We need a mobile, air-powered manipulator for lifting bags of cement. Builders' merchants and small precast yards still carry 50 kg paper sacks from pallet to mixer by hand, and their people's backs are going. A sack is about 740 × 390 × 125 mm. They stock 25, 30 and 40 kg sacks too. One person guides the load by hand, with no more than 100 N of push. It has to take sacks off a pallet 145 mm high, down to the last layer, and lift them clear over a 1.2 m hopper rim. It should cover everything from 1.1 to 3.2 m from its own middle, all the way round. Reckon on a sack a minute, all shift.

The halls are dusty, with beams at 3 m and gangways 1.5 m wide. There is 6 bar air at each bay but no mains socket. Floors fall up to 1%, and the arm must stay where it's left. It mustn't tip with a sack at full reach. If the air fails the sack stays up, and nobody may be able to drop a hanging sack by mistake. It must hold a static test of 1.25 times the load. We deliver by lorry with a 500 kg tail lift, so nothing heavier than that leaves our gate.

The yards own these machines and pay for every repair, so their fitter should manage with ordinary tools and parts from a bearing or pneumatics dealer. We'd build 200 a year, at a factory cost of about €5,000 each. We have welding, machining up to a large portal mill, sheet and plate work, sawing and painting here. Foundries, forges, moulders, extruders, heat treaters and grinders are all within a day's drive.

---

**What one sack does at full reach**

The sack is 50 kg, and I allow 50 kg for the gripper with its cylinders and controls. At a reach of 3.63 m, with estimated masses of 15 kg for the boom, 30 kg for the elbow frame and 50 kg for the arm, the moment about the column is 100 × 3.63 + 15 × 2.88 + 30 × 2.1 + 50 × 0.95 = 517 kg m, or 5.1 kN m. It turns with the arm, so the fixed parts at the slew axis see it reversed. At a sack a minute, each joint also takes a fresh load hundreds of times a shift.

**Sacks as ballast**

Something must balance that moment. A built-in counterweight of some 850 kg breaks the 500 kg delivery limit and costs money. Outriggers would have to be set at every stop. The yard already has the weight, so the column stands in the middle of a 1,250 mm square platform, and twenty-four of the 25 to 40 kg sacks, 870 kg, are stacked round it in four full layers.

The wheels can trail inward to 565 mm from the middle. About that line the load and jib overturn with about 406 kg m, and platform, column and centred sacks restore 1,100 × 0.565 = 622 kg m. The stack is not quite even, so the lightest side gives about 1.5. With only 70 kg in the fourth layer it would be about 1.25, so that layer is full. With the jib over the worst corner, one castor carries about 660 kg, close to the 700 kg rating of the castors I buy.

**Folding jib, short boom, separate hoist**

A single slewing arm works at one radius only. A trolley on a rail would cover the range, but its track fills with cement dust. A folding jib uses sealed bearings: an arm of 1,830 mm, then an elbow that folds to 150° either way. It covers about 0.93 to 3.63 m.

Lifting with the boom alone is clumsy. From a top position near level, which suits the beams, the 1,500 mm boom would have to drop 50° to reach the pallet. The sack would move inward by half a metre on the way, and the reach there would shrink to 3.10 m. So the boom swings from −33° to +3°, which gives 909 mm, and an upright hoist cylinder adds 425 mm. Reach with the boom fully down is still 3.38 m.

**Holding 5 kN m on a slim hub**

The two tapered bearings in the hub span only 70 mm. Alone they would each see over 70 kN. A post under the arm therefore carries two 80 mm rollers that run on the column, 276 mm below the bearings' middle. The force falls to 5.1 / 0.276 = 18 kN, and each roller has two double-row ball bearings. Eccentric sleeves set the rollers to the track.

A brace leads the arm's compression, about 4.5 kN m / 0.29 m = 15.5 kN, to the post almost level with the rollers. Without it, the roller force would bend the post's weld to the 4 mm arm wall with 4.2 kN m. The post has 6 mm walls, because the 50 mm brace thrusts on the middle of its 80 mm face.

The spindle is 42CrMo4, quenched and tempered, and pressed into two plates 216 mm apart. A weld would harden this steel beside its most stressed section. The column is 219 × 6 mm pipe. Its stress is only about 24 MPa, but its bending already lowers the tip by 7 mm, so I go no thinner.

The elbow carries 2.0 kN m. Its bearings can stand 174 mm apart, for about 12 kN each, so it needs no rollers. It uses the same 45 × 75 × 20 bearings and seals as the hub, which leaves one size to stock.

**Air that lifts, hands that steer**

Driven slewing would need motors and controls that the price and the missing mains rule out. Slew and elbow are pushed by hand. A 1% floor pulls the slew with 51 N m and the elbow with 20 N m, so friction brakes hold 60 and 30 N m.

The boom needs about 1.6 kN m when level. A 100 mm cylinder at 4.7 bar pushes with 3.7 kN on a lever of 504 mm at full stroke. Less a tenth for seals, that is 1.67 kN m. An 80 mm bore gives 1.37 kN m even at 6 bar.

The hoist, limited to 1.75 bar, lifts 1,090 N against about 940 N, as its own rod and the swivel do not rise. On paper it pays out at roughly 77 kg in the jaws, or at about 90 kg with a tenth for friction in its seals, before the machine tips at about 115 kg. Two guide rods inside it stop the gripper from turning on its rod.

Pilot-operated check valves sit in the ports of boom, hoist and jaw cylinders. The jaws move only with one hand on the grip knob and the other on a button. An interlock lets them open only below 0.7 bar in the lift line, which in normal work means that the sack has been set down or hangs at the lowest point, 39 mm above the floor.

**Gripping dusty paper**

Suction cups leak on porous, dusty sacks. Forks need a gap under the sack. Two folded jaws, 516 mm long, reach round the sack and carry it from below. They open 45°, to about 500 mm between the lips. Shut, the lips leave 26 mm, room for a finger. The jaw cylinder pulls with 4.3 kN at 6 bar, which the links turn into about 310 N m at each jaw when shut.

**Made from stock sections**

At 200 a year, patterns and dies have too few pieces to pay for them. Frame, arm, post and boom are sawn tube; plates, levers, hood and jaws are laser-cut, and folded where needed. Hub, barrel and column head are turned from thick tube. Welding moves the seats, so those are bored afterwards, the arm and the elbow frame each in one clamping. Closed tubes need vents.

**Hoses, assembly and repair**

Air enters at the column's back, rises through the hollow spindle to a rotary union, and runs inside the arm. A loop passes the elbow, clips hold the hoses on post and boom, and a coil follows the hoist's stroke.

The platform, column and ballast come first. The arm is lowered on to the spindle, and a shim under the end cap sets the bearings. The elbow shaft screws in from below, by a hexagon of the rod nuts' size. Boom, lift cylinder and gripper hang on 20 mm pins with circlips. Bushes, bearings and seals are dealers' sizes.

**Check against the brief**

- 50 kg payload: to be tested. By calculation the boom lifts it, but with only about 5% in hand when level, on an estimated gripper mass and seal friction. If weighing shows less, the lift line's 4.7 bar limit must go up. The smaller sacks' sizes have to be asked of the yards, and the jaws' hold on them tested.
- 1.1 to 3.2 m, all round: missed near the floor beyond the platform's corners, where the open jaws need about 1.2 m; would the yards accept that there? Met elsewhere, 0.93 to 3.38 m with the boom down and 3.63 m with it level.
- Pallet and hopper: heights met; the shut lips go from 39 to 1,373 mm above the floor. Getting the lips under a sack that lies flat among others is not shown: open, they come down some 50 mm outside a 390 mm sack, on its neighbours, so the jaws must be reworked, then tested.
- 3 m beams: met, 2.69 m at the boom's tip.
- 1.5 m gangway: met as drawn, 1,335 mm over swung-out wheels, with the jib straight along the gangway; stronger castors with brake levers can swing out further, so the width must be checked with them.
- 500 kg delivery: met, 350 to 375 kg estimated without sacks, which leaves 125 kg for the cage and the stronger castors.
- 6 bar, no mains: met; nothing is electric, and the lift line takes 4.7 bar.
- Mobile: not shown. With its sacks the machine weighs about 1,245 kg, and a 1% floor alone pulls it with 122 N, so how one person moves it has to be worked out.
- Dust: the bearings of hub, elbow and rollers are sealed, but the bronze bushes, the rod ends, the rollers' track and the brakes' linings lie open, so they need covers, still to be designed.
- 100 N push: the slew brake alone asks 17 N at full reach and 65 N folded; to be tested.
- Staying put on 1%: the arm's joints hold by calculation, with the linings' friction to be tested; missed for the platform itself, which stays only with chocks under its wheels, so all four castors must have brakes.
- No tipping: met standing still with all sacks on, at about 1.5 on the level and 1.45 on a 1% floor. With 150 kg less in the fourth layer it would be 1.25 and 1.2, below the 1.5 I would like. The push hoop stands above that layer, or no fingers would fit behind the bar. Tipping starts at about 115 kg in the jaws, clear of the hoist's pay-out at about 90 kg with a tenth for friction. Missed once sacks are taken off: without them the machine tips even when empty, so they must stay on, locked in a cage, with the jib locked folded whenever that is open or not full. The cage, and how it works the jib's lock, have to be worked out.
- Air failure and mistaken release: valves and interlock provided, to be tested; missed when air returns to an empty lift line under a hanging sack. Such a line is below 0.7 bar, so the interlock must read the pressure held in the lifting cylinders instead, and their valves must stay shut until the line has refilled. The circuit for both has to be worked out. The bleed button on the jaws' valve bypasses the interlock, so a plate on the hood stands 5 mm in front of it, with a 5 mm hole for a hexagon key. The boom's and hoist's buttons, which let the sack sink, are still bare and need plates too.
- 1.25 static load: missed by the castors, and to be tested for the rest. The boom holds 62.5 kg on its valve but cannot raise it to the top, and over the worst corner the test puts about 720 kg on a 700 kg castor. Castors rated above that must come first; their plate and height decide the pads and the deck's level, and if their trail is longer, the tipping sum has to be redone.
- A sack a minute: to be tested, and the welds' fatigue life is still to be calculated.
- Dealer parts and ordinary tools: met for bearings, seals and bushes, and for the elbow shaft, which has a 30 mm hexagon because holes in its end would need a pin spanner; missed for the balancer control unit, the back-to-back cylinder and the brakes' friction parts, which are specialist items. Would the yards take these from us as stocked spares? The jaws' valve is slow to change: it needs 11 mm to unscrew and the plate in front leaves 5 mm, so the cylinder must first come off the hood.
- €5,000: not costed; parts and hours must be priced before release. Sack ballast, hand-moved joints and stock sections serve it.

Two more weak spots: the castors have no brakes, so the platform needs chocks on a slope, and the knobs travel from 0.58 to 1.91 m above the floor, which is low and high for a hand, so the gripper needs a second handle height or a hanging control.

**Changes still to be made**

The locked cage with its jib lock, the stronger castors with brakes, the reworked jaws, the two further bleed plates, the dust covers, the second handle height or hanging control, the means of moving the machine and the interlock's new circuit are not in the model that follows, and it must not be released without them.

design.py (build123d, millimetres) builds the pieces and their assembly, and ends with product, the parts list, where each made piece names the folder of its shop programs. Its other words: bodies: what moves as one, the first standing still; joins: how the copies of a body hold; joints: a tree, each at 0 in the pose drawn; after: joints that move first; holds_by: the pair that keeps a setting, or hand, or load; stops: copies that meet at the end of a range; loops: pins that close a linkage; couples: gears, screws, belts and cables; rolls: how it runs on the floor; springs: their two ends; cables: drawn only; order: each copy with the way it comes from, and how far; show: about six seconds of the product at work; comes_out: pulls right out; along: threaded on before the wire is fixed; carries: the load of its use; yearly: how many are made in a year; spec: the ratings, loads, sizes and flows of such a product; drives: what moves each axis; tools: tool points with their payload. Part 1 of 4:

FILE: design.py
"""Pneumatic sack manipulator: a folding jib on a castored platform, with a clamshell gripper for 50 kg sacks."""
from math import acos, asin, atan2, cos, degrees, dist, hypot, pi, radians, sin, sqrt, tan

from build123d import *


# ---------------------------------------------------------------- pose
SLEW, ELBOW, LIFT, SWIVEL = 153, 130, -6, -8

# ---------------------------------------------------------------- platform
PLATFORM = 1250
FRAME_TUBE = (80, 50, 4)  # width, height, wall
GRID = 150  # centre lines of the cross members
VENT_D = 6  # in every closed tube
CASTOR_AT, CASTOR_H, CASTOR_TRAIL = 585, 146, 20
CASTOR_PLATE, CASTOR_PLATE_T, CASTOR_BOLTS, PAD_T = (100, 115), 5, (72, 85), 12
CASTOR_TURNS = (0, 180, 180, 180)
WHEEL_D, WHEEL_W, AXLE_D = 125, 40, 12
DECK, DECK_T, DECK_HOLE = 1234, 3, 412
FRAME_Z = CASTOR_H + PAD_T
FRAME_TOP = FRAME_Z + FRAME_TUBE[1]
DECK_Z = FRAME_TOP + DECK_T
RAIL_L = PLATFORM - FRAME_TUBE[0]
CROSS_L = PLATFORM - 2 * FRAME_TUBE[0]
INNER_TIE_L = 2 * GRID - FRAME_TUBE[0]
OUTER_TIE_L = CROSS_L / 2 - GRID - FRAME_TUBE[0] / 2
HOOP_D, HOOP_WALL, HOOP_X, HOOP_Y, HOOP_Z, HOOP_BAR_L = 32, 2.5, -600, 225, 752, 610  # the bar clears the top layer of sacks by 25
SACK_L, SACK_W, SACK_H, SACK_EDGE = 590, 385, 125, 32
SHORT_SACK_L, SMALL_SACK_L = 465, 390  # those that lie against the column
STACK_X, STACK_ROW, STACK_HALF = 22, 412, 308

# ---------------------------------------------------------------- column
COLUMN_D, COLUMN_WALL, COLUMN_TOP = 219, 6, 2082
FLANGE_D, FLANGE_T, FLANGE_BORE, FLANGE_PCD, FLANGE_BOLTS = 400, 20, 195, 340, 8
GUSSET, GUSSET_T = 82, 8
SEAT_BORE = 110
SEAT_TOP = FRAME_TOP + FLANGE_T
COLUMN_Z = SEAT_TOP + FLANGE_T
PIPE_TOP, HEAD_BORE, SPIGOT = 1780, 190, (202, 12)  # the turned head's spigot is loose in any pipe, and backs the butt weld
PLATE_D, PLATE_T, RECESS_D, RING_Z, WELD_BEVEL = 195, 20, 195.5, 1846, 4  # top plate and track ring in the head
BACK = 60  # bearing of the air unit on the column
AIR_Z, AIR_PAD, AIR_SCREWS, AIR_OUTLET = 1000, (36, 250, 10), 224, (48, 38, 22)
HAND_HOLE, HAND_HOLE_Z = 50, 1200

# ---------------------------------------------------------------- slew and elbow bearings
CONE_BORE, CUP_D, TAPER_W = 45, 75, 20  # tapered roller bearing 32009 X
TIGHT, SNUG, BUSH_TIGHT, SPINDLE_TIGHT = 0.03, 0.012, 0.04, 0.06  # interference of cups, ball bearings, bushes and spindle
SLIDING = 0.02  # clearance in the inner rings, which go on by hand
CONE_SEAT, CUP_SEAT = CONE_BORE - SLIDING, CUP_D - TIGHT
LAND_D, SEAL_W = 55, 8  # shaft seal 55 x 75 x 8
SEAT_DEPTH, SHOULDER_D = 33, 66
HUB_D, HUB_Z, HUB_L, HUB_SPAN, HUB_MOUTH = 95, 2085, 168, 30, 77
HUB_CAP_T, HUB_CAP_PCD, HUB_HOSE_Z, HUB_HOSE_D = 3, 86, 123, 22
SPINDLE_TOE, SPINDLE_BODY, SPINDLE_BORE, SPINDLE_FILLET, SPINDLE_PCD, SPINDLE_TAP = 42, 53, 18, 1, 33, 13
SPINDLE_FOOT, SPINDLE_SHOULDER = RING_Z - COLUMN_TOP, HUB_Z + SEAT_DEPTH - TAPER_W - COLUMN_TOP  # from the column's top
SPINDLE_SEAT_END = SPINDLE_SHOULDER + 2 * TAPER_W + HUB_SPAN
PRELOAD_SHIM, SPINDLE_CAP, FINE = (55, 1), (58, 10), 1.5  # FINE: pitch of the fine threads
SPINDLE_TOP = SPINDLE_SEAT_END + PRELOAD_SHIM[1]
UNION_THREAD, UNION_REACH = 16, 24  # rotary union, M16 x 1.5
# Slew brake: 8 mm on the spring press the pad with 2 kN, for 60 N m. Screwed down 15 mm it holds 110 N m, to park the jib.
BRAKE_BOSS, BRAKE_NECK, BRAKE_GUIDE, BRAKE_THREAD = (50, 100), (46, 44), 32.5, (36, 55)  # diameters, and where neck and thread begin
PAD, SPRING, SPRING_FREE, BRAKE_SCREW_L = (32, 30), (31.5, 16, 43), 51, 25
LINING, BRAKE_T, BRAKE_BORE, PEG_R, PEG_D, PEG_L = (88, 77, 3), 6, 55.5, 58, 10, 12
DISC, DISC_FREE, DISCS, DISC_ROOM = (79, 0.8), 2.3, 7, 6  # nested disc springs: 7.1 free, 1,840 N as fitted
BARREL_D, BARREL_Z, BARREL_L = 88.9, 2035, 200

# ---------------------------------------------------------------- arm
REACH = 1830  # slew axis to elbow axis
ARM_TUBE, ARM_Z = (80, 140, 4), 2088
CHORD_TUBE, KNEE_X, BRACE_SLOPE = (50, 50, 4), 1410, 10  # chord and brace
DROP_TUBE, DROP_X, DROP_Z, END_CAP_T = (80, 80, 6), 260, 1817, 3  # the narrower brace thrusts on the middle of its face, so the wall is thick
GROMMET_HOLE, GROMMET_BORE, ARM_HOSE_X = 25, 21, REACH - 130
BUFFER_D, BUFFER_H, BUFFER_X, BUFFER_STUD, BUFFER_BOSS = 50, 50, REACH - 237, 25, 20  # elbow stops
ROLLER_D, ROLLER_SPREAD, ROLLER_CORE, ROLLER_WASHER_T = 80, 20, 41, 2
ROLLER_BEARING = (20, 47, 20.6)  # 3204; two carry the 15 kN that one roller can get
ECCENTRIC, ECCENTRIC_HEX, ROLLER_BOLT_HOLE = 1.5, (24, 10), 12.25  # sets each roller to the column
ROLLER_W = 2 * ROLLER_BEARING[2] + ROLLER_WASHER_T
ROLLER_R = (COLUMN_D + ROLLER_D) / 2
ROLLER_X, ROLLER_Y = ROLLER_R * cos(radians(ROLLER_SPREAD)), ROLLER_R * sin(radians(ROLLER_SPREAD))
LUG_T, LUG_GAP, LUG_W, LUG_H, LUG_R = 8, 52, 60, 40, 26
ECCENTRIC_L, BOLT_WASHER = ECCENTRIC_HEX[1] + ROLLER_W + 0.3, (24, 13, 2.5)  # the washer on each eccentric keeps the roller off the upper plate
ROLLER_GAP = ECCENTRIC_L + BOLT_WASHER[2]
BLOCK = (20, DROP_TUBE[0], ROLLER_GAP)  # spaces the plates; all three are welded to the drop post, over its side walls
DROP_FACE = DROP_X - DROP_TUBE[1] / 2
BLOCK_X = DROP_FACE - BLOCK[0] / 2
ROLLER_Z = DROP_Z + LUG_T + ECCENTRIC_HEX[1] + ROLLER_W / 2

# ---------------------------------------------------------------- elbow frame
POST_TUBE, POST_X, POST_Z, POST_TOP, POST_SLANT = (80, 80, 4), 285, 1970, 2518, 20
STUB_TUBE, UPPER_STUB_Z, BOSS_D = (80, 50, 4), 2250, 85
STRUT_TUBE, STRUT_FOOT, STRUT_SLOPE = (80, 40, 4), 12, 45
POST_BACK = POST_X - POST_TUBE[1] / 2
STRUT_L = (POST_BACK - STRUT_FOOT) / cos(radians(STRUT_SLOPE))
SHAFT_Z, SHAFT_L, SHAFT_PILOT, SHAFT_THREAD, SHAFT_HEX = POST_Z + 2, 315, 16, 30, (30, 16)  # the hexagon takes the rod nuts' spanner
SHAFT_HEAD = BARREL_Z + SEAT_DEPTH - TAPER_W - SHAFT_Z
UPPER_CONE_Z = BARREL_Z + BARREL_L - SEAT_DEPTH + TAPER_W
PIVOT_X, PIVOT_Z, EAR_R = 300, 2570, 29
FOOT_PIN = (POST_X + POST_TUBE[1] / 2 + LUG_H, 2003)
TEE_X, POST_CLIPS, CLIP_OFFSET, HOSE_H = 130, (2160, 2340), 12, 7  # hose fittings: the tee on top of the strut, the clips on the post's far side
CLIP_AHEAD = 16  # of the post's middle, so that clips and hoses pass the elbow's buffer

# ---------------------------------------------------------------- boom
BOOM_TUBE, BOOM, BOOM_TAIL, BOOM_NOSE = (75, 75, 4), 1500, 23, 28
ROD_PIN = (840, -BOOM_TUBE[1] / 2 - LUG_H)
NOTCH_W, NOTCH_BACK, NOTCH_R = 58, 65, 8  # the hanger's lock nut passes at the rod end's full tilt
BOOM_CLIPS, TIP_UNION_X, FITTING_L = (220, 560, 900), 1240, 44  # hose fittings on the far side
SLEEVE_D, SLEEVE_L = 32, BOOM_TUBE[0]
PIN_D, PLAY, PIN_HEAD, PIN_END, END_PLAY = 20, 0.04, (28, 5), 4, 0.2
WELD_PLAY = 0.5  # a side, between welded lugs and in raw tube; a shim under each circlip takes it up
PIN_FLAT, KEEPER = 11, (8, 20, PIN_HEAD[1])  # a flat on each head lies against a welded keeper
CIRCLIP_GROOVE = (19, 1.3)  # DIN 471, 20 x 1.2
LUG_GRIP, TIP_GRIP, PIVOT_GRIP = (w + 2 * WELD_PLAY for w in (LUG_GAP + 2 * LUG_T, BOOM_TUBE[0], POST_TUBE[0] + 2 * LUG_T))
BUSH_D, BUSH_L, BUSH_FLANGE = 24, 20, (28, 2)  # ISO 2795 flanged bush
EYE_W, EYE_L, EYE_THREAD, ROD_THREAD, ROD_NUT_H = 25, 78, 47, 20, 10  # ISO 12240-4 male rod end, M20 x 1.5
SCREWED_IN = 28
EYE_STAND = EYE_L - SCREWED_IN
SPACER_D, SPACER_BORE = 28, 20.5
LUG_SPACER_L = (LUG_GAP - EYE_W) / 2 - WELD_PLAY
TIP_SPACER_L = (BOOM_TUBE[0] - EYE_W) / 2 - BOOM_TUBE[2] - WELD_PLAY

# ---------------------------------------------------------------- cylinders: 100 bore, profile barrels, G1/2 ports, female rod ends
BORE, TUBE_D, CAP, CAP_T, CAP_CORNER, TIE_PITCH, TIE_D, RIB, ROD_D = 100, 106, 114, 33, 8, 84, 10, 22, 30
TIE_THREAD = 15  # the tie rods lie in the barrel's ribs
NOSE_D, NOSE_L, PISTON_L, ROD_OUT, ROD_FLATS, ROD_TAP, REAR_EYE, REAR_EYE_W = 45, 6, 25, 14, (27, 7), 32, 40, 32
FOOT_SPACER_L = (LUG_GAP - REAR_EYE_W) / 2 - WELD_PLAY
PORT_D, PORT_PITCH, PORT_DEPTH, PORT_REACH, PORT_LEVELS, TWIN_PORTS = 20.96, 1.814, 14, 26, (16, 31), 25
SEAL_GROOVES, SEAL_GROOVE = (3, 15), (86, 7)
LIFT_STROKE, STOP_TUBE = 350, 50
HOIST_STROKE, GRIP_STROKE, HOIST_CAP_T = 425, 80, 50  # the upright cylinder is two, back to back: the hoist's rod points up, the grip's down
GUIDE_D, GUIDE_Y, GUIDE_SEAT = 12, 30, 8  # two guide rods through the hoist's piston keep the gripper from turning past the swivel's stops
LIFT_TUBE_L, HOIST_TUBE_L, GRIP_TUBE_L = LIFT_STROKE + STOP_TUBE + PISTON_L, HOIST_STROKE + PISTON_L, GRIP_STROKE + PISTON_L
LIFT_SHUT = REAR_EYE + 2 * CAP_T + LIFT_TUBE_L + ROD_OUT + EYE_STAND
MIDDLE_CAP_Z = CAP_T + GRIP_TUBE_L
HOIST_CAP_Z = MIDDLE_CAP_Z + CAP_T + HOIST_TUBE_L

# ---------------------------------------------------------------- gripper: heights from the hanger pin, +x toward the handle
SWIVEL_D, SWIVEL_TOP, SWIVEL_TURN, SWIVEL_LUG_H = 40, -92, 170, 2.5
SHEET, SHEET_R = 4, 6  # hood, cheeks and jaws, and their inside bend radius
HOOD_Z, HOOD_L, HOOD_FLAT, SKIRT, SKIRT_BEND, HOOD_HOLE = -865, 402, 108, 114, 70, NOSE_D + 0.5
HOIST_ROD_TOP = HOOD_Z + HOIST_CAP_Z + HOIST_CAP_T + ROD_OUT
DOUBLER = (2 * HOOD_FLAT - 12, 160, 6)
BLEED_GUARD, BLEED_GUARD_X, BLEED_KEY_HOLE = (40, 36, 3), -107, 5  # 5 mm in front of the jaw valve's bleed button
SIGHT_SLOT, SIGHT_Y = (80, 34), 132
CHEEK_FLAT, CHEEK_KNEE, CHEEK_H, CHEEK_RIM = 157, 118, 222, 23
HINGE_X, HINGE_Z = 105, -985
JAW_TOP, JAW_LEAN = (20, -27), 20  # upper edge of the jaw, from its hinge
JAW_BACK, JAW_FLANK, JAW_LIP, JAW_BENDS = 96, 142, 86, (45, 40)  # shut, the lips leave 26 mm for a finger
JAW_NECK_W, JAW_SHOULDER_W, JAW_W = 336, 416, 516
FLANK_HOLE, LIP_HOLE, LIP_HOLE_AT, HOLE_PITCH = 55, 50, 42, 100
LEVER_T, LEVER_Y, LEVER_R, LEVER_FOOT, TAIL, TAIL_ANGLE = 10, 145, 24, 84, 88, 105
LEVER_KNEE, LEVER_TOE = 20, 36  # inside the jaw the lever runs on round the first bend: its depth there, and its reach down the flank
KNEE_STRIP = (2 * LEVER_Y - LEVER_T, 60, 3)  # between the levers it closes that bend to a box, which spreads their torque along the flank
HINGE_BOSS, JAW_HUB_L = (36, 15), 50
JAW_HUB_Y = HOOD_L / 2 - HINGE_BOSS[1] - WELD_PLAY - BUSH_FLANGE[1] - JAW_HUB_L
AXLE_HOLDER, HOLDER_SCREWS, HOLDER_SLOT, SHAFT_OVER = (60, 20, 5), 36, (5.3, 4), 10  # DIN 15058 axle holder, and its slot in the shaft
LINK, LINK_R, LINK_PIN_D, LINK_BUSH_D, LINK_GAP, LINK_HEAD = 100, 16, 16, 20, 0.5, (22, 3)
CLIP_GROOVE = (12, 1.35)  # DIN 6799 size 12
LINK_Y = (LEVER_Y - LEVER_T - LINK_GAP, LEVER_Y + LEVER_T + LINK_GAP)  # front jaw's links, rear jaw's links
CROSSHEAD_D, CROSSHEAD_SEAT, CROSSHEAD_FLAT, CROSSHEAD_SCREW = 40, 14, 17, 12  # the rod's flats sit in a slot; the screw comes from below
CROSSHEAD_BODY = LINK_Y[0] - LEVER_T / 2 - END_PLAY
JOURNAL_END = LINK_Y[1] + LEVER_T / 2 + END_PLAY
LINK_GRIP, LINK_SPACER_L = 2 * LEVER_T + LINK_GAP, LEVER_T + 2 * LINK_GAP - 2 * END_PLAY
HANDLE_D, HANDLE_WALL, HANDLE_R, HANDLE_X, HANDLE_Z, HANDLE_LEG_Z, HANDLE_LEG_X = 22, 2, 35, 200, -692, -884, 86
HANDLE_PAD, HANDLE_PAD_AT, PAD_SCREWS, PAD_SCREWS_X = (100, 48, SHEET), (66, -897), (38, 22), 51
HANDLE_Y = HOOD_L / 2 + SHEET + HANDLE_PAD[2] + HANDLE_D / 2
BAR_D, BAR_Z = 16, -829
PANEL_T, PANEL_R, PANEL_FLAT, PANEL_SIDE, PANEL_HOLE = 2, 3, 107, 55, 22.5  # 22 mm panel devices
PANEL_TOP, PANEL_BOTTOM = HANDLE_Z - HANDLE_D / 2, BAR_Z + BAR_D / 2
VALVE_Y, VALVE_Z, STOP_KNOB_BACK, STOP_KNOB_Z = 68, -740, 26, -758
KNOB_TURN, BUTTON_D, BUTTON_TRAVEL = 45, 16, 5
HELD_SACK_L, HELD_SACK_TOP = 740, -1098


# ---------------------------------------------------------------- geometry that the pieces share
def polar(r, angle):
    return r * cos(radians(angle)), r * sin(radians(angle))


def ahead(point, length, angle):
    return tuple(a + b for a, b in zip(point, polar(length, angle)))


def cope_start(round_d, tube_w, wall):
    """How far from a round's axis a coped tube is sawn: where its side walls meet the round."""
    return round(sqrt((round_d / 2) ** 2 - (tube_w / 2 - wall) ** 2) + 0.5)


def belt(*circles):
    """The outline drawn tight round circles (x, y, r), counter-clockwise; r = 0 is a corner."""
    spans = []
    for (x0, y0, r0), (x1, y1, r1) in zip(circles, circles[1:] + circles[:1]):
        normal = degrees(atan2(y1 - y0, x1 - x0) - acos((r0 - r1) / hypot(x1 - x0, y1 - y0)))
        spans.append((ahead((x0, y0), r0, normal), ahead((x1, y1), r1, normal), normal))
    with BuildSketch() as outline:
        with BuildLine():
            for (x, y, r), before, after in zip(circles, spans[-1:] + spans, spans):
                if r:
                    ThreePointArc(before[1], ahead((x, y), r, before[2] + (after[2] - before[2]) % 360 / 2), after[0])
                Line(after[0], after[1])
        make_face()
    return outline.sketch


def half_section(outside, inside=None):
    """The section of a turned piece from its outside and inside contours, each (diameter, z) with z rising."""
    inside = inside or [(0, outside[0][1]), (0, outside[-1][1])]
    with BuildSketch(Plane.XZ) as section:
        Polygon(*[(d / 2, z) for d, z in outside + inside[::-1]], align=None)
    return section.sketch


def chamfered(d, z0, z1, c=0.5):
    """A plain diameter with a chamfer at each end; c is negative in a bore."""
    return [(d - 2 * c, z0), (d, z0 + abs(c)), (d, z1 - abs(c)), (d - 2 * c, z1)]


def box_tube(size, start, end, start_cut=(0, 0), end_cut=(0, 0)):
    """Hollow section along X; each end is sawn at (mitre, bevel)."""
    w, h, wall = size
    with BuildPart() as tube:
        with BuildSketch(Plane.YZ.offset(start - 200)):
            RectangleRounded(w, h, 2 * wall)
            RectangleRounded(w - 2 * wall, h - 2 * wall, wall, mode=Mode.SUBTRACT)
        extrude(amount=end - start + 400)
        for x, (mitre, bevel), keep in ((start, start_cut, Keep.TOP), (end, end_cut, Keep.BOTTOM)):
            split(bisect_by=Plane((x, 0, 0), z_dir=(1, -tan(radians(mitre)), -tan(radians(bevel)))), keep=keep)
    return tube.part


def round_tube(d, wall, start, end, plane=Plane.XY):
    with BuildPart() as tube:
        with BuildSketch(plane.offset(start)):
            Circle(d / 2)
            Circle(d / 2 - wall, mode=Mode.SUBTRACT)
        extrude(amount=end - start)
    return tube.part


def peg(at, along, d, length, mode=Mode.ADD):
    """A round from a point along a direction."""
    with Locations(Plane(at, z_dir=along)):
        Cylinder(d / 2, length, align=(Align.CENTER, Align.CENTER, Align.MIN), mode=mode)


def drill(at, along, d, depth):
    peg(at, along, d, depth, Mode.SUBTRACT)


def blind_thread(at, along, d, depth, core, drilled):
    """A tapped hole, and the rest of its core hole down to the drill's point."""
    drill(at, along, d, depth)
    drill(at, along, core, drilled)
    with Locations(Plane(at, z_dir=along).offset(drilled)):
        Cone(core / 2, 0, 0.3 * core, align=(Align.CENTER, Align.CENTER, Align.MIN), mode=Mode.SUBTRACT)


def slab(x0, x1, y0, y1, z0, z1, mode=Mode.ADD):
    with Locations((x0, y0, z0)):
        Box(x1 - x0, y1 - y0, z1 - z0, align=Align.MIN, mode=mode)


def hexagon(across, z0, z1, mode=Mode.ADD):
    with BuildSketch(Plane.XY.offset(z0)) as outline:
        RegularPolygon(across / 2, 6, major_radius=False)
    extrude(outline.sketch, amount=z1 - z0, mode=mode)


def fold(x, side, angle, y0, y1, leg, t=SHEET, r=SHEET_R):
    """Bends a leg up from the edge at x of a sheet on z = 0. The leg's outline starts at x = 0, where the bend ends."""
    hinge = Axis((x, 0, t + r), (0, -side, 0))
    edge = Face(Wire.make_polygon([(x, y0, 0), (x, y1, 0), (x, y1, t), (x, y0, t)]))
    revolve(edge, hinge, angle)
    flat = Solid.extrude(leg.face(), (0, 0, t))
    add((flat if side > 0 else flat.mirror(Plane.YZ)).translate((x, 0, 0)).rotate(hinge, angle))


def square_pattern(pitch):
    return [(sx * pitch / 2, sy * pitch / 2) for sx, sy in ((-1, -1), (1, -1), (1, 1), (-1, 1))]


FLANGE_HOLES = [polar(FLANGE_PCD / 2, (k + 0.5) * 360 / FLANGE_BOLTS) for k in range(FLANGE_BOLTS)]
CASTOR_HOLES = [(sx * CASTOR_BOLTS[0] / 2, sy * CASTOR_BOLTS[1] / 2) for sx, sy in square_pattern(2)]
HUB_CAP_HOLES = [polar(HUB_CAP_PCD / 2, 60 + 120 * k) for k in range(3)]
SPINDLE_HOLES = [polar(SPINDLE_PCD / 2, 45 + 90 * k) for k in range(4)]
TIE_HOLES = square_pattern(TIE_PITCH)
UP, DOWN, SIDES = (0, 0, 1), (0, 0, -1), (1, -1)


# ================================================================ platform
def vented_tube(length, mitre=0):
    with BuildPart() as tube:
        add(box_tube(FRAME_TUBE, -length / 2, length / 2, (mitre, 0), (-mitre, 0)))
        drill((0, 0, -FRAME_TUBE[1] / 2), UP, VENT_D, FRAME_TUBE[2])
    return tube.part


def make_frame_rail():
    return vented_tube(RAIL_L, 45)


def make_cross_member():
    return vented_tube(CROSS_L)


def make_outer_tie():
    return vented_tube(OUTER_TIE_L)


def make_inner_tie():
    return vented_tube(INNER_TIE_L)


def make_deck():
    with BuildPart() as deck:
        with BuildSketch():
            RectangleRounded(DECK, DECK, 10)
            Circle(DECK_HOLE / 2, mode=Mode.SUBTRACT)
        extrude(amount=DECK_T)
    return deck.part


def make_column_seat():
    with BuildPart() as seat:
        with BuildSketch():
            Circle(FLANGE_D / 2)
            Circle(SEAT_BORE / 2, mode=Mode.SUBTRACT)
        extrude(amount=FLANGE_T)
        with Locations(*FLANGE_HOLES):
            Hole(16 / 2)  # M16
    return seat.part


def make_castor_pad():
    with BuildPart() as pad:
        with BuildSketch():
            RectangleRounded(*CASTOR_PLATE, 10)
        extrude(amount=PAD_T)
        with Locations(*CASTOR_HOLES):
            Hole(10 / 2)  # M10
    return pad.part


HOOP_POST_ENDS = (cope_start(HOOP_D, HOOP_D, HOOP_WALL), HOOP_Z - DECK_Z)
HOOP_VENT = HOOP_POST_ENDS[1] - 40


def make_hoop_post():
    with BuildPart() as post:
        add(round_tube(HOOP_D, HOOP_WALL, *HOOP_POST_ENDS, Plane.YZ))
        Cylinder(HOOP_D / 2, 2 * HOOP_D, mode=Mode.SUBTRACT)
        drill((HOOP_VENT, HOOP_D / 2, 0), (0, -1, 0), 4, HOOP_D / 2)  # vent
    return post.part


def make_hoop_bar():
    return round_tube(HOOP_D, HOOP_WALL, -HOOP_BAR_L / 2, HOOP_BAR_L / 2, Plane.YZ)


# ================================================================ column
def make_column():
    with BuildPart() as column:
        add(round_tube(COLUMN_D, COLUMN_WALL, 0, PIPE_TOP - COLUMN_Z))
        drill((COLUMN_D / 2, 0, HAND_HOLE_Z - COLUMN_Z), (-1, 0, 0), HAND_HOLE, 2 * COLUMN_WALL)
    return column.part


HEAD_L, RING_SEAT = COLUMN_TOP - PIPE_TOP, RING_Z + PLATE_T - PIPE_TOP
HEAD_SPIGOT = [(SPIGOT[0] - 2, -SPIGOT[1]), (SPIGOT[0], 1 - SPIGOT[1]), (SPIGOT[0], 0), (COLUMN_D, 0)]
LOWER_RECESS = [(RECESS_D + 1, -SPIGOT[1]), (RECESS_D, 0.5 - SPIGOT[1]), (RECESS_D, RING_SEAT), (HEAD_BORE, RING_SEAT)]
UPPER_RECESS = [(HEAD_BORE, HEAD_L - PLATE_T), (RECESS_D, HEAD_L - PLATE_T), (RECESS_D, HEAD_L - WELD_BEVEL), (RECESS_D + 2 * WELD_BEVEL, HEAD_L)]


def make_column_head():  # the rollers' track, turned true; its seam with the pipe is ground flush
    with BuildPart() as head:
        revolve(half_section(HEAD_SPIGOT + chamfered(COLUMN_D, 0, HEAD_L, 1)[2:], LOWER_RECESS + UPPER_RECESS), Axis.Z)
    return head.part


def make_foot_flange():
    with BuildPart() as flange:
        with BuildSketch():
            Circle(FLANGE_D / 2)
            Circle(FLANGE_BORE / 2, mode=Mode.SUBTRACT)
        extrude(amount=FLANGE_T)
        with Locations(*FLANGE_HOLES):
            Hole(18 / 2)
    return flange.part


def make_gusset():
    snipe, toe = 12, 12
    with BuildPart() as gusset:
        with BuildSketch():
            Polygon((snipe, 0), (GUSSET, 0), (GUSSET, toe), (toe, GUSSET), (0, GUSSET), (0, snipe), align=None)
        extrude(amount=GUSSET_T)
    return gusset.part


def head_plate(bore):
    with BuildPart() as plate:
        with BuildSketch():
            Circle(PLATE_D / 2)
        extrude(amount=PLATE_T)
        with Locations((0, 0, PLATE_T)):
            CounterSinkHole((bore - SPINDLE_TIGHT) / 2, (bore - SPINDLE_TIGHT) / 2 + 1, counter_sink_angle=90)
    return plate.part


def make_top_plate():  # closes the column; the slew brake's pad runs on it
    return head_plate(LAND_D)


def make_track_ring():  # backs the track, and holds the spindle's foot
    return head_plate(SPINDLE_TOE)


def make_brake_ring():  # carries the lining; a peg in its fork keeps it from turning
    with BuildPart() as brake:
        with BuildSketch():
            Circle(LINING[0] / 2)
            Rectangle(PEG_R + PEG_D, PEG_D + 18, align=(Align.MIN, Align.CENTER))
            Circle(BRAKE_BORE / 2, mode=Mode.SUBTRACT)
            with Locations((PEG_R + PEG_D, 0)):
                SlotOverall(3 * PEG_D + 3, PEG_D + 0.6, mode=Mode.SUBTRACT)
        extrude(amount=BRAKE_T)
    return brake.part


def make_brake_peg():
    with BuildPart() as stud:
        peg((0, 0, 0), UP, PEG_D, PEG_L)
    return stud.part


def make_air_pad():
    with BuildPart() as pad:
        with BuildSketch():
            RectangleRounded(*AIR_PAD[:2], 4)
        extrude(amount=AIR_PAD[2])
        with GridLocations(0, AIR_SCREWS, 1, 2):
            Hole(6 / 2)  # M6
    return pad.part


SPINDLE_LOWER = [(SPINDLE_TOE - 2, SPINDLE_FOOT), (SPINDLE_TOE, SPINDLE_FOOT + 2), (SPINDLE_TOE, SPINDLE_FOOT + PLATE_T), (SPINDLE_BODY, SPINDLE_FOOT + PLATE_T)]
SPINDLE_UPPER = [(SPINDLE_BODY, -PLATE_T - 4), (LAND_D, -PLATE_T), (LAND_D, SPINDLE_SHOULDER - 1), (LAND_D - 1, SPINDLE_SHOULDER),
                 (CONE_SEAT, SPINDLE_SHOULDER), (CONE_SEAT, SPINDLE_TOP - 0.5), (CONE_SEAT - 1, SPINDLE_TOP)]


def make_spindle():  # pressed into top plate and track ring, 216 apart, with no weld; hollow for the air hose
    with BuildPart() as spindle:
        revolve(half_section(SPINDLE_LOWER + SPINDLE_UPPER, chamfered(SPINDLE_BORE, SPINDLE_FOOT, SPINDLE_TOP, -1)), Axis.Z)
        shoulder = spindle.edges().filter_by(GeomType.CIRCLE).filter_by_position(Axis.Z, SPINDLE_SHOULDER - 0.1, SPINDLE_SHOULDER + 0.1)
        fillet(shoulder.sort_by(SortBy.RADIUS)[0], SPINDLE_FILLET)
        for x, y in SPINDLE_HOLES:  # M6
            blind_thread((x, y, SPINDLE_TOP), DOWN, 6, SPINDLE_TAP, 5, SPINDLE_TAP + 3)
    return spindle.part


def make_spindle_cap():  # screwed tight on the spindle's end; the shim under it sets the bearings' preload
    with BuildPart() as cap:
        with BuildSketch():
            Circle(SPINDLE_CAP[0] / 2)
        extrude(amount=SPINDLE_CAP[1])
        Hole(UNION_THREAD / 2)
        with Locations(*SPINDLE_HOLES):
            Hole(6.6 / 2)
    return cap.part


# ================================================================ arm
def cup_seat(z, way):
    """Seat for a bearing's cup and its seal, from the end at z inward."""
    return [(CUP_D + 2, z), (CUP_SEAT, z + way), (CUP_SEAT, z + way * SEAT_DEPTH), (SHOULDER_D, z + way * SEAT_DEPTH)]


HUB_SHOULDER = SEAT_DEPTH + HUB_SPAN
HUB_UPPER_BORE = [(SHOULDER_D, HUB_SHOULDER), (CUP_SEAT, HUB_SHOULDER), (CUP_SEAT, HUB_SHOULDER + TAPER_W),
                  (HUB_MOUTH, HUB_SHOULDER + TAPER_W + 2), (HUB_MOUTH, HUB_L)]
HUB_MID, BARREL_MID = SEAT_DEPTH + HUB_SPAN / 2, BARREL_L / 2
HUB_NIPPLE, BARREL_NIPPLE = -120, -50  # bearings of the grease nipples


def nipple_hole(d, z, turn):
    """The point and direction of a grease nipple's M6 hole."""
    return (*polar(d / 2, turn), z), (*polar(-1, turn), 0)


def make_hub():
    with BuildPart() as hub:
        revolve(half_section(chamfered(HUB_D, 0, HUB_L, 1), cup_seat(0, 1) + HUB_UPPER_BORE), Axis.Z)
        drill((HUB_D / 2, 0, HUB_HOSE_Z), (-1, 0, 0), HUB_HOSE_D, HUB_D / 2)
        drill(*nipple_hole(HUB_D, HUB_MID, HUB_NIPPLE), 6, HUB_D / 2)
        for x, y in HUB_CAP_HOLES:  # M4
            drill((x, y, HUB_L), DOWN, 4, 10)
            drill((x, y, HUB_L), DOWN, 3.3, 13)
    return hub.part


def make_hub_cap():
    with BuildPart() as cap:
        with BuildSketch():
            Circle(HUB_D / 2)
        extrude(amount=HUB_CAP_T)
        with Locations(*HUB_CAP_HOLES):
            Hole(4.5 / 2)
    return cap.part


def make_barrel():
    with BuildPart() as barrel:
        revolve(half_section(chamfered(BARREL_D, 0, BARREL_L, 1), cup_seat(0, 1) + cup_seat(BARREL_L, -1)[::-1]), Axis.Z)
        drill(*nipple_hole(BARREL_D, BARREL_MID, BARREL_NIPPLE), 6, BARREL_D / 2)
    return barrel.part


ARM_ENDS = (cope_start(HUB_D, ARM_TUBE[0], ARM_TUBE[2]), REACH - cope_start(BARREL_D, ARM_TUBE[0], ARM_TUBE[2]))


def make_arm_tube():
    w, h, wall = ARM_TUBE
    with BuildPart() as arm:
        add(box_tube(ARM_TUBE, *ARM_ENDS))
        drill((0, 0, h), DOWN, HUB_D, 2 * h)
        drill((REACH, 0, h), DOWN, BARREL_D, 2 * h)
        drill((ARM_HOSE_X, 0, h / 2), DOWN, GROMMET_HOLE, wall)
        drill((BUFFER_X, w / 2, 0), (0, -1, 0), BUFFER_BOSS, w)
    return arm.part


def make_buffer_boss():  # through both walls of the arm, M10 at each end
    half = ARM_TUBE[0] / 2
    with BuildPart() as boss:
        add(round_tube(BUFFER_BOSS, (BUFFER_BOSS - 8.5) / 2, -half, half))
        for side in (1, -1):
            drill((0, 0, side * half), (0, 0, -side), 10, BUFFER_STUD + 3)
    return boss.part


BRAKE_OUTSIDE = [*chamfered(BRAKE_BOSS[0], 0, 0)[:2], (BRAKE_BOSS[0], BRAKE_NECK[1] - 2), BRAKE_NECK, *chamfered(BRAKE_NECK[0], 0, BRAKE_BOSS[1])[2:]]
BRAKE_INSIDE = [*chamfered(BRAKE_GUIDE, 0, 0, -0.5)[:2], (BRAKE_GUIDE, BRAKE_THREAD[1] - 6), (BRAKE_THREAD[0] - 1.082 * FINE, BRAKE_THREAD[1] - 5),
                (BRAKE_THREAD[0] - 1.082 * FINE, BRAKE_THREAD[1]), BRAKE_THREAD, (BRAKE_THREAD[0], BRAKE_BOSS[1])]


def make_brake_boss():  # in the far corner between hub and arm; M36 x 1.5 for the screw that sets the slew brake
    with BuildPart() as boss:
        revolve(half_section(BRAKE_OUTSIDE, BRAKE_INSIDE), Axis.Z)
    return boss.part


CHORD_ENDS = (KNEE_X - REACH, -cope_start(BARREL_D, CHORD_TUBE[0], CHORD_TUBE[2]))
BRACE_L = (KNEE_X - DROP_X - DROP_TUBE[1] / 2) / cos(radians(BRACE_SLOPE))
BRACE_VENT = 60 - BRACE_L


def make_chord():
    with BuildPart() as chord:
        add(box_tube(CHORD_TUBE, *CHORD_ENDS, start_cut=(0, -BRACE_SLOPE / 2)))
        Cylinder(BARREL_D / 2, 2 * CHORD_TUBE[1], mode=Mode.SUBTRACT)
    return chord.part


def make_brace():
    with BuildPart() as brace:
        add(box_tube(CHORD_TUBE, -BRACE_L, 0, (0, BRACE_SLOPE), (0, BRACE_SLOPE / 2)))
        drill((BRACE_VENT, 0, -CHORD_TUBE[1] / 2), UP, VENT_D, CHORD_TUBE[2])
    return brace.part


DROP_L = ARM_Z - DROP_Z


def make_drop_post():
    return box_tube(DROP_TUBE, 0, DROP_L)


def make_end_cap():  # closes the drop post and the elbow post, and lets them drain
    w, h, wall = POST_TUBE
    with BuildPart() as cap:
        with BuildSketch():
            RectangleRounded(w - wall, h - wall, 1.5 * wall)
            Circle(VENT_D / 2, mode=Mode.SUBTRACT)
        extrude(amount=END_CAP_T)
    return cap.part


def make_roller_block():
    with BuildPart() as block:
        Box(*BLOCK)
    return block.part


ROLLER_BOLTS = [ahead((ROLLER_X, side * ROLLER_Y), ECCENTRIC, side * (ROLLER_SPREAD + 90)) for side in (1, -1)]


def make_roller_plate():
    eye, half = 22, BLOCK[1] / 2
    with BuildPart() as plate:
        extrude(belt((DROP_FACE, -half, 0), (DROP_FACE, half, 0), (ROLLER_X, ROLLER_Y, eye), (ROLLER_X, -ROLLER_Y, eye)), amount=LUG_T)
        with Locations(*ROLLER_BOLTS):
            Hole(ROLLER_BOLT_HOLE / 2)
    return plate.part


ROLLER_SEAT = [(ROLLER_BEARING[1] + 1, 0), (ROLLER_BEARING[1] - SNUG, 0.5), (ROLLER_BEARING[1] - SNUG, ROLLER_BEARING[2]), (ROLLER_CORE, ROLLER_BEARING[2])]


def make_roller():
    with BuildPart() as roller:
        revolve(half_section(chamfered(ROLLER_D, 0, ROLLER_W, 1.5), ROLLER_SEAT + [(d, ROLLER_W - z) for d, z in ROLLER_SEAT[::-1]]), Axis.Z)
    return roller.part


ECCENTRIC_JOURNAL = chamfered(ROLLER_BEARING[0] - SLIDING, 0, ECCENTRIC_L)[2:]


def make_eccentric():  # turned with a spanner, then clamped between the plates by its bolt
    d = ECCENTRIC_JOURNAL[0][0]
    with BuildPart() as sleeve:
        revolve(half_section([(d, 0), *ECCENTRIC_JOURNAL]), Axis.Z)
        hexagon(ECCENTRIC_HEX[0], 0, ECCENTRIC_HEX[1])
        drill((ECCENTRIC, 0, 0), UP, ROLLER_BOLT_HOLE, ECCENTRIC_L)
    return sleeve.part


# ================================================================ elbow frame
def make_post():
    w, h, wall = POST_TUBE
    with BuildPart() as post:
        add(box_tube(POST_TUBE, 0, POST_TOP - POST_Z, end_cut=(0, POST_SLANT)))
        for z in POST_CLIPS:  # M4
            drill((z - POST_Z, w / 2, -CLIP_AHEAD), (0, -1, 0), 4, wall)
    return post.part


STUB_ENDS = (cope_start(BOSS_D, STUB_TUBE[0], STUB_TUBE[2]), POST_BACK)


def make_stub():
    with BuildPart() as stub:
        add(box_tube(STUB_TUBE, *STUB_ENDS))
        Cylinder(BOSS_D / 2, 2 * STUB_TUBE[1], mode=Mode.SUBTRACT)
        drill((POST_BACK / 2, STUB_TUBE[0] / 2, 0), (0, -1, 0), VENT_D, STUB_TUBE[2])
    return stub.part


def make_strut():
    with BuildPart() as strut:
        add(box_tube(STRUT_TUBE, 0, STRUT_L, (0, STRUT_SLOPE - 90), (0, STRUT_SLOPE)))
        drill((TEE_X, 0, STRUT_TUBE[1] / 2), DOWN, 4, STRUT_TUBE[2])  # M4
    return strut.part


BOSS_H, LOCK_TURN = STUB_TUBE[1], 150
BOSS_TAP, BOSS_DEPTH, BOSS_CORE = 39, 44, SHAFT_THREAD - FINE
UPPER_BOSS_BORE = [(CONE_BORE + 2, 0), (CONE_BORE, 1), (CONE_BORE, SHAFT_PILOT + 3), (SHAFT_THREAD, SHAFT_PILOT + 3), (SHAFT_THREAD, BOSS_TAP),
                   (BOSS_CORE, BOSS_TAP), (BOSS_CORE, BOSS_DEPTH), (0, BOSS_DEPTH), (0, BOSS_H)]


def make_upper_boss():  # blind under the strut's weld; its M30 x 1.5 is tapped after welding, in line with the pilot
    with BuildPart() as boss:
        revolve(half_section(chamfered(BOSS_D, 0, BOSS_H), UPPER_BOSS_BORE), Axis.Z)
    return boss.part


def make_lower_boss():
    with BuildPart() as boss:
        revolve(half_section(chamfered(BOSS_D, 0, BOSS_H), chamfered(LAND_D, 0, BOSS_H, -1)), Axis.Z)
        drill((*polar(BOSS_D / 2, LOCK_TURN), BOSS_H / 2), (*polar(-1, LOCK_TURN), 0), 10, BOSS_D / 2)  # M10 lock screw
    return boss.part


SHAFT_NECK = UPPER_STUB_Z - SHAFT_Z + SHAFT_PILOT
SHAFT_RELIEF = (SHAFT_THREAD - 2.5, SHAFT_NECK, SHAFT_NECK + 3)
SHAFT_OUTSIDE = [(LAND_D - 2, 0), (LAND_D - PLAY, 1), (LAND_D - PLAY, SHAFT_HEAD - 1), (LAND_D - 1, SHAFT_HEAD), (CONE_SEAT, SHAFT_HEAD),
                 (CONE_SEAT, SHAFT_NECK - 1), (CONE_BORE - 2, SHAFT_NECK), (SHAFT_THREAD, SHAFT_NECK), (SHAFT_THREAD, SHAFT_L - 1.2), (SHAFT_THREAD - 2.4, SHAFT_L)]


def make_elbow_shaft():  # screwed up into the upper boss, it preloads both bearings
    with BuildPart() as shaft:
        revolve(half_section(SHAFT_OUTSIDE), Axis.Z)
        add(round_tube(CONE_BORE - 4, (CONE_BORE - 4 - SHAFT_RELIEF[0]) / 2, *SHAFT_RELIEF[1:]), mode=Mode.SUBTRACT)
        hexagon(SHAFT_HEX[0], -SHAFT_HEX[1], 0)
    return shaft.part


def spacer(d, bore, length):
    with BuildPart() as ring:
        revolve(half_section(chamfered(d, 0, length), chamfered(bore, 0, length, -0.5)), Axis.Z)
    return ring.part


SEAL_RING = (LAND_D, CONE_BORE + 0.1, UPPER_STUB_Z - UPPER_CONE_Z)


def make_seal_ring():  # carries the elbow frame on the upper bearing
    return spacer(*SEAL_RING)


def make_ear():
    with BuildPart() as ear:
        extrude(belt((0, 0, EAR_R), (-72, -42, 6), (-42, -96, 6), (10, -96, 6)), amount=LUG_T)
        Hole(PIN_D / 2)
    return ear.part


def make_lug():
    with BuildPart() as lug:
        extrude(belt((-LUG_W / 2, -LUG_H, 0), (LUG_W / 2, -LUG_H, 0), (0, 0, LUG_R)), amount=LUG_T)
        Hole(PIN_D / 2)
    return lug.part


# ================================================================ boom and pins
def make_boom():
    w, h, wall = BOOM_TUBE
    with BuildPart() as boom:
        add(box_tube(BOOM_TUBE, -BOOM_TAIL, BOOM + BOOM_NOSE))
        drill((0, w / 2, 0), (0, -1, 0), SLEEVE_D, w)
        drill((BOOM, w / 2, 0), (0, -1, 0), PIN_D, w)
        for x in (*BOOM_CLIPS, TIP_UNION_X):  # M4
            drill((x, w / 2, 0), (0, -1, 0), 4, wall)
        with BuildSketch(Plane.XY.offset(-h / 2)), Locations((BOOM, 0)):
            RectangleRounded(2 * NOTCH_BACK, NOTCH_W, NOTCH_R)
        extrude(amount=wall, mode=Mode.SUBTRACT)
    return boom.part


def make_pivot_sleeve():
    return spacer(SLEEVE_D - 0.1, BUSH_D, SLEEVE_L)


def pin_contour(d, head, grip, groove):
    """A headed pin along +z, head below z = 0; its clip's groove begins just past the grip."""
    end = grip + END_PLAY + groove[1] + PIN_END
    return [(head[0] - 2, -head[1]), (head[0], 1 - head[1]), (head[0], 0), (d - PLAY, 0), (d - PLAY, end - 1), (d - PLAY - 2, end)]


def headed_pin(d, head, grip, groove):
    with BuildPart() as pin:
        revolve(half_section(pin_contour(d, head, grip, groove)), Axis.Z)
        add(round_tube(d + 2, (d + 2 - groove[0]) / 2, grip + END_PLAY, grip + END_PLAY + groove[1]), mode=Mode.SUBTRACT)
        add(round_tube(d + 1, 0.8, 0, 2), mode=Mode.SUBTRACT)  # grinding relief
    return pin.part


def main_pin(grip):
    with BuildPart() as pin:
        add(headed_pin(PIN_D, PIN_HEAD, grip, CIRCLIP_GROOVE))
        slab(PIN_FLAT, PIN_D, -PIN_D, PIN_D, -PIN_HEAD[1], 0, Mode.SUBTRACT)
    return pin.part


def make_keeper():
    with BuildPart() as keeper:
        Box(*KEEPER)
    return keeper.part


def make_lug_pin():
    return main_pin(LUG_GRIP)


def make_tip_pin():
    return main_pin(TIP_GRIP)


def make_pivot_pin():
    return main_pin(PIVOT_GRIP)


def make_lug_spacer():
    return spacer(SPACER_D, SPACER_BORE, LUG_SPACER_L)


def make_foot_spacer():
    return spacer(SPACER_D, SPACER_BORE, FOOT_SPACER_L)


def make_tip_spacer():
    return spacer(SPACER_D, SPACER_BORE, TIP_SPACER_L)


# ================================================================ gripper
def cylinder_holes():
    """For the cylinder's nose, and four M10 on its 84 mm square."""
    with BuildSketch() as holes:
        Circle(HOOD_HOLE / 2)
        with Locations(*TIE_HOLES):
            Circle(11 / 2)
    return holes.sketch


def hood_flats():
    """The hood's top, and its skirts as (x, side, angle, y0, y1, outline)."""
    with BuildSketch() as top:
        Rectangle(2 * HOOD_FLAT, HOOD_L)
        add(cylinder_holes(), mode=Mode.SUBTRACT)
    with BuildSketch() as rear:
        Rectangle(SKIRT, HOOD_L, align=(Align.MIN, Align.CENTER))
    with BuildSketch() as front:
        Rectangle(SKIRT, HOOD_L, align=(Align.MIN, Align.CENTER))
        with Locations((SKIRT / 2 + 5, -SIGHT_Y)):
            SlotOverall(*SIGHT_SLOT, mode=Mode.SUBTRACT)
    return top.sketch, [(side * HOOD_FLAT, side, SKIRT_BEND, -HOOD_L / 2, HOOD_L / 2, skirt.sketch) for side, skirt in ((1, front), (-1, rear))]


def make_hood():
    top, skirts = hood_flats()
    with BuildPart() as hood:
        extrude(top, amount=SHEET)
        for skirt in skirts:
            fold(*skirt)
    return hood.part


def make_bleed_guard():  # keeps hands off the jaw valve's bleed button; a hexagon key reaches it through the hole
    w, h, t = BLEED_GUARD
    with BuildPart() as guard:
        extrude(belt((-w / 2, 0, 0), (w / 2, 0, 0), (w / 2 - 6, h - 6, 6), (6 - w / 2, h - 6, 6)), amount=t)
        with Locations((0, CAP_T / 2)):
            Hole(BLEED_KEY_HOLE / 2)
    return guard.part


def make_doubler():  # under the hood, where the cylinder's screws bear
    with BuildPart() as doubler:
        with BuildSketch():
            RectangleRounded(*DOUBLER[:2], 20)
            add(cylinder_holes(), mode=Mode.SUBTRACT)
        extrude(amount=DOUBLER[2])
    return doubler.part


CHEEK_PINS = [(side * HINGE_X, HINGE_Z - HOOD_Z) for side in SIDES]
PAD_HOLES = [(PAD_SCREWS_X + sx * PAD_SCREWS[0] / 2, HANDLE_PAD_AT[1] + sz * PAD_SCREWS[1] / 2) for sx, sz in square_pattern(2)]
HOLDER_DROP = PIN_D / 2 - HOLDER_SLOT[1] + AXLE_HOLDER[1] / 2
HOLDER_HOLES = [(side * HOLDER_SCREWS / 2, -HOLDER_DROP) for side in SIDES]


def cheek_flats(side):
    """The cheek on that side, with y = 0 at the hood's top, and its two rims. The far one (1) takes the axle holders."""
    r = SHEET + SHEET_R
    with BuildSketch() as outline:
        add(belt((-CHEEK_FLAT, -CHEEK_H, 0), (CHEEK_FLAT, -CHEEK_H, 0), (CHEEK_FLAT, -CHEEK_KNEE, 0), (HOOD_FLAT, -r, r), (-HOOD_FLAT, -r, r), (-CHEEK_FLAT, -CHEEK_KNEE, 0)))
        with Locations(*[(side * x, z - HOOD_Z) for x, z in PAD_HOLES]):
            Circle(6.6 / 2, mode=Mode.SUBTRACT)
        if side > 0:
            with Locations(*CHEEK_PINS), Locations(*HOLDER_HOLES):
                Circle(9 / 2, mode=Mode.SUBTRACT)
    rim = belt((0, -CHEEK_H, 0), (CHEEK_RIM - 3, 3 - CHEEK_H, 3), (CHEEK_RIM - 3, -CHEEK_KNEE - 3, 3), (0, -CHEEK_KNEE, 0))
    return outline.sketch, [(end * CHEEK_FLAT, end, 90, -CHEEK_H, -CHEEK_KNEE, rim) for end in SIDES]


def cheek_plate(side):
    outline, rims = cheek_flats(side)
    with BuildPart() as cheek:
        extrude(outline, amount=SHEET)
        for rim in rims:
            fold(*rim)
        for x, y in CHEEK_PINS:
            drill((x, y, 0), UP, PIN_D, SHEET)
    return cheek.part


def make_cheek():
    return cheek_plate(-1)


def make_far_cheek():
    return cheek_plate(1)


def make_hinge_boss():  # inside the near cheek
    return round_tube(HINGE_BOSS[0], (HINGE_BOSS[0] - PIN_D) / 2, 0, HINGE_BOSS[1])


def make_holder_boss():  # inside the far cheek, with M8 for the axle holder
    with BuildPart() as boss:
        extrude(belt((0, 0, HINGE_BOSS[0] / 2), *[(x, y, 11) for x, y in HOLDER_HOLES[::-1]]), amount=HINGE_BOSS[1])
        Hole(PIN_D / 2)
        with Locations(*HOLDER_HOLES):
            Hole(8 / 2)
    return boss.part


def jaw_flats():
    """The jaw's flank, its back (slotted for the levers) and its lip."""
    step = 6
    half = [(0, JAW_NECK_W / 2), (step, JAW_NECK_W / 2), (step, JAW_SHOULDER_W / 2), (JAW_FLANK - step, JAW_W / 2), (JAW_FLANK, JAW_W / 2)]
    with BuildSketch() as flank:
        Polygon(*[(x, -y) for x, y in half], *half[::-1], align=None)
        with Locations((JAW_FLANK / 2, 0)), GridLocations(0, HOLE_PITCH, 1, 4):
            Circle(FLANK_HOLE / 2, mode=Mode.SUBTRACT)
    with BuildSketch() as back:
        Rectangle(JAW_BACK, JAW_NECK_W, align=(Align.MIN, Align.CENTER))
        with Locations((JAW_BACK, LEVER_Y), (JAW_BACK, -LEVER_Y)):
            Rectangle(2 * LEVER_FOOT, LEVER_T + 0.3, mode=Mode.SUBTRACT)
    with BuildSketch() as lip:
        add(belt((0, -JAW_W / 2, 0), (JAW_LIP - 12, 12 - JAW_W / 2, 12), (JAW_LIP - 12, JAW_W / 2 - 12, 12), (0, JAW_W / 2, 0)))
        with Locations((LIP_HOLE_AT, 0)), GridLocations(0, HOLE_PITCH, 1, 5):
            Circle(LIP_HOLE / 2, mode=Mode.SUBTRACT)
    return flank.sketch, [(0, -1, JAW_BENDS[0], -JAW_NECK_W / 2, JAW_NECK_W / 2, back.sketch), (JAW_FLANK, 1, JAW_BENDS[1], -JAW_W / 2, JAW_W / 2, lip.sketch)]


def make_jaw():
    flank, legs = jaw_flats()
    with BuildPart() as jaw:
        extrude(flank, amount=SHEET)
        for leg in legs:
            fold(*leg)
    return jaw.part


BACK_WAY = JAW_LEAN - 90
FLANK_WAY = BACK_WAY - JAW_BENDS[0]

LIP_WAY = FLANK_WAY - JAW_BENDS[1]
FIRST_BEND = ahead(ahead(JAW_TOP, JAW_BACK, BACK_WAY), SHEET + SHEET_R, BACK_WAY - 90)  # centre of the bend
FLANK_START = ahead(FIRST_BEND, SHEET + SHEET_R, FLANK_WAY + 90)
SECOND_BEND = ahead(FIRST_BEND, JAW_FLANK, FLANK_WAY)
KNEE_WAY = BACK_WAY - JAW_BENDS[0] / 2
KNEE = ahead(FIRST_BEND, SHEET_R / cos(radians(JAW_BENDS[0] / 2)), KNEE_WAY + 90)  # where the inner faces of back and flank would meet
STRIP_AT = ahead(KNEE, KNEE_STRIP[1] / 2 * tan(radians(JAW_BENDS[0] / 2)) + KNEE_STRIP[2] / 2, KNEE_WAY - 90)
LEVER_INSIDE = ahead(KNEE, LEVER_KNEE, KNEE_WAY - 90)
TAIL_AT = polar(TAIL, TAIL_ANGLE)


def make_lever():  # its snipe clears the bend, and vents the box
    snipe, ramp = 8, 7
    heel, toe = ahead(JAW_TOP, LEVER_FOOT, BACK_WAY), ahead(KNEE, LEVER_TOE, FLANK_WAY)
    corners = [LEVER_INSIDE, ahead(ahead(toe, -ramp, FLANK_WAY), ramp, FLANK_WAY - 90), toe, ahead(KNEE, snipe, FLANK_WAY), ahead(KNEE, -snipe, BACK_WAY),
               ahead(heel, SHEET, BACK_WAY - 90), ahead(heel, 8, BACK_WAY + 90), polar(LEVER_R, JAW_LEAN)]
    with BuildPart() as lever:
        extrude(belt((*TAIL_AT, LINK_R), (0, 0, LEVER_R), *[(x, y, 0) for x, y in corners]), amount=LEVER_T)
        Hole(SLEEVE_D / 2)
        with Locations(TAIL_AT):
            Hole(LINK_PIN_D / 2)
    return lever.part


def make_knee_strip():
    with BuildPart() as strip:
        Box(*KNEE_STRIP)
    return strip.part


def make_jaw_hub():
    return spacer(SLEEVE_D - 0.1, BUSH_D, JAW_HUB_L)


CHEEK_Y = HOOD_L / 2 + SHEET
HINGE_SHAFT_ENDS = (-CHEEK_Y, CHEEK_Y + SHAFT_OVER)
SLOT_FLOOR = PIN_D / 2 - HOLDER_SLOT[1] - END_PLAY


def make_hinge_shaft():  # the axle holder in its slot keeps it from walking and from turning
    with BuildPart() as shaft:
        revolve(half_section(chamfered(PIN_D - PLAY, *HINGE_SHAFT_ENDS, 1)), Axis.Z)
        slab(-PIN_D, PIN_D, SLOT_FLOOR, PIN_D, CHEEK_Y, CHEEK_Y + HOLDER_SLOT[0], Mode.SUBTRACT)
    return shaft.part


CROSSHEAD_SLOT = ROD_FLATS[0] + END_PLAY
JOURNAL_TIP = JOURNAL_END + CLIP_GROOVE[1] + PIN_END
JOURNAL = [(CROSSHEAD_D, CROSSHEAD_BODY - 1), (CROSSHEAD_D - 2, CROSSHEAD_BODY), (LINK_PIN_D - PLAY, CROSSHEAD_BODY),
           (LINK_PIN_D - PLAY, JOURNAL_TIP - 1), (LINK_PIN_D - PLAY - 2, JOURNAL_TIP)]


def make_crosshead():
    with BuildPart() as crosshead:
        revolve(half_section([(d, -z) for d, z in JOURNAL[::-1]] + JOURNAL), Axis.Z)
        for z in (JOURNAL_END, -JOURNAL_END - CLIP_GROOVE[1]):
            add(round_tube(LINK_PIN_D + 2, (LINK_PIN_D + 2 - CLIP_GROOVE[0]) / 2, z, z + CLIP_GROOVE[1]), mode=Mode.SUBTRACT)
        for y0, y1 in ((CROSSHEAD_SEAT, CROSSHEAD_D), (-CROSSHEAD_D, -CROSSHEAD_FLAT)):
            slab(-CROSSHEAD_D, CROSSHEAD_D, y0, y1, -CROSSHEAD_SLOT / 2, CROSSHEAD_SLOT / 2, Mode.SUBTRACT)
        drill((0, CROSSHEAD_SEAT, 0), (0, -1, 0), CROSSHEAD_SCREW + 1, CROSSHEAD_D)
    return crosshead.part


def make_link():
    with BuildPart() as link:
        extrude(belt((0, 0, LINK_R + 1), (LINK, 0, LINK_R + 1)), amount=LEVER_T)
        with Locations((0, 0), (LINK, 0)):
            Hole(LINK_BUSH_D / 2)
    return link.part


def make_link_pin():
    return headed_pin(LINK_PIN_D, LINK_HEAD, LINK_GRIP + END_PLAY, CLIP_GROOVE)


LINK_SPACER = (LINK_HEAD[0] + 2, LINK_PIN_D + 0.5, LINK_SPACER_L)


def make_link_spacer():
    return spacer(*LINK_SPACER)


HANDLE_PATH = [(HANDLE_LEG_X, -HANDLE_Y, HANDLE_LEG_Z), (HANDLE_X, -HANDLE_Y, HANDLE_LEG_Z), (HANDLE_X, -HANDLE_Y, HANDLE_Z),
               (HANDLE_X, HANDLE_Y, HANDLE_Z), (HANDLE_X, HANDLE_Y, HANDLE_LEG_Z), (HANDLE_LEG_X, HANDLE_Y, HANDLE_LEG_Z)]


def make_handle():
    with BuildPart() as handle:
        with BuildLine() as path:
            FilletPolyline(*HANDLE_PATH, radius=HANDLE_R)
        with BuildSketch(Plane(HANDLE_PATH[0], z_dir=(1, 0, 0))):
            Circle(HANDLE_D / 2)
            Circle(HANDLE_D / 2 - HANDLE_WALL, mode=Mode.SUBTRACT)
        sweep(path=path.wire())
    return handle.part


def make_handle_pad():
    with BuildPart() as pad:
        with BuildSketch():
            RectangleRounded(*HANDLE_PAD[:2], 8)
            with Locations(*[(x - HANDLE_PAD_AT[0], z - HANDLE_PAD_AT[1]) for x, z in PAD_HOLES]):
                Circle(6.6 / 2, mode=Mode.SUBTRACT)
        extrude(amount=HANDLE_PAD[2])
    return pad.part


BAR_END = HANDLE_Y - HANDLE_D / 2


def make_handle_bar():
    with BuildPart() as bar:
        with BuildSketch(Plane.YZ):
            Circle(BAR_D / 2)
        extrude(amount=BAR_END, both=True)
    return bar.part
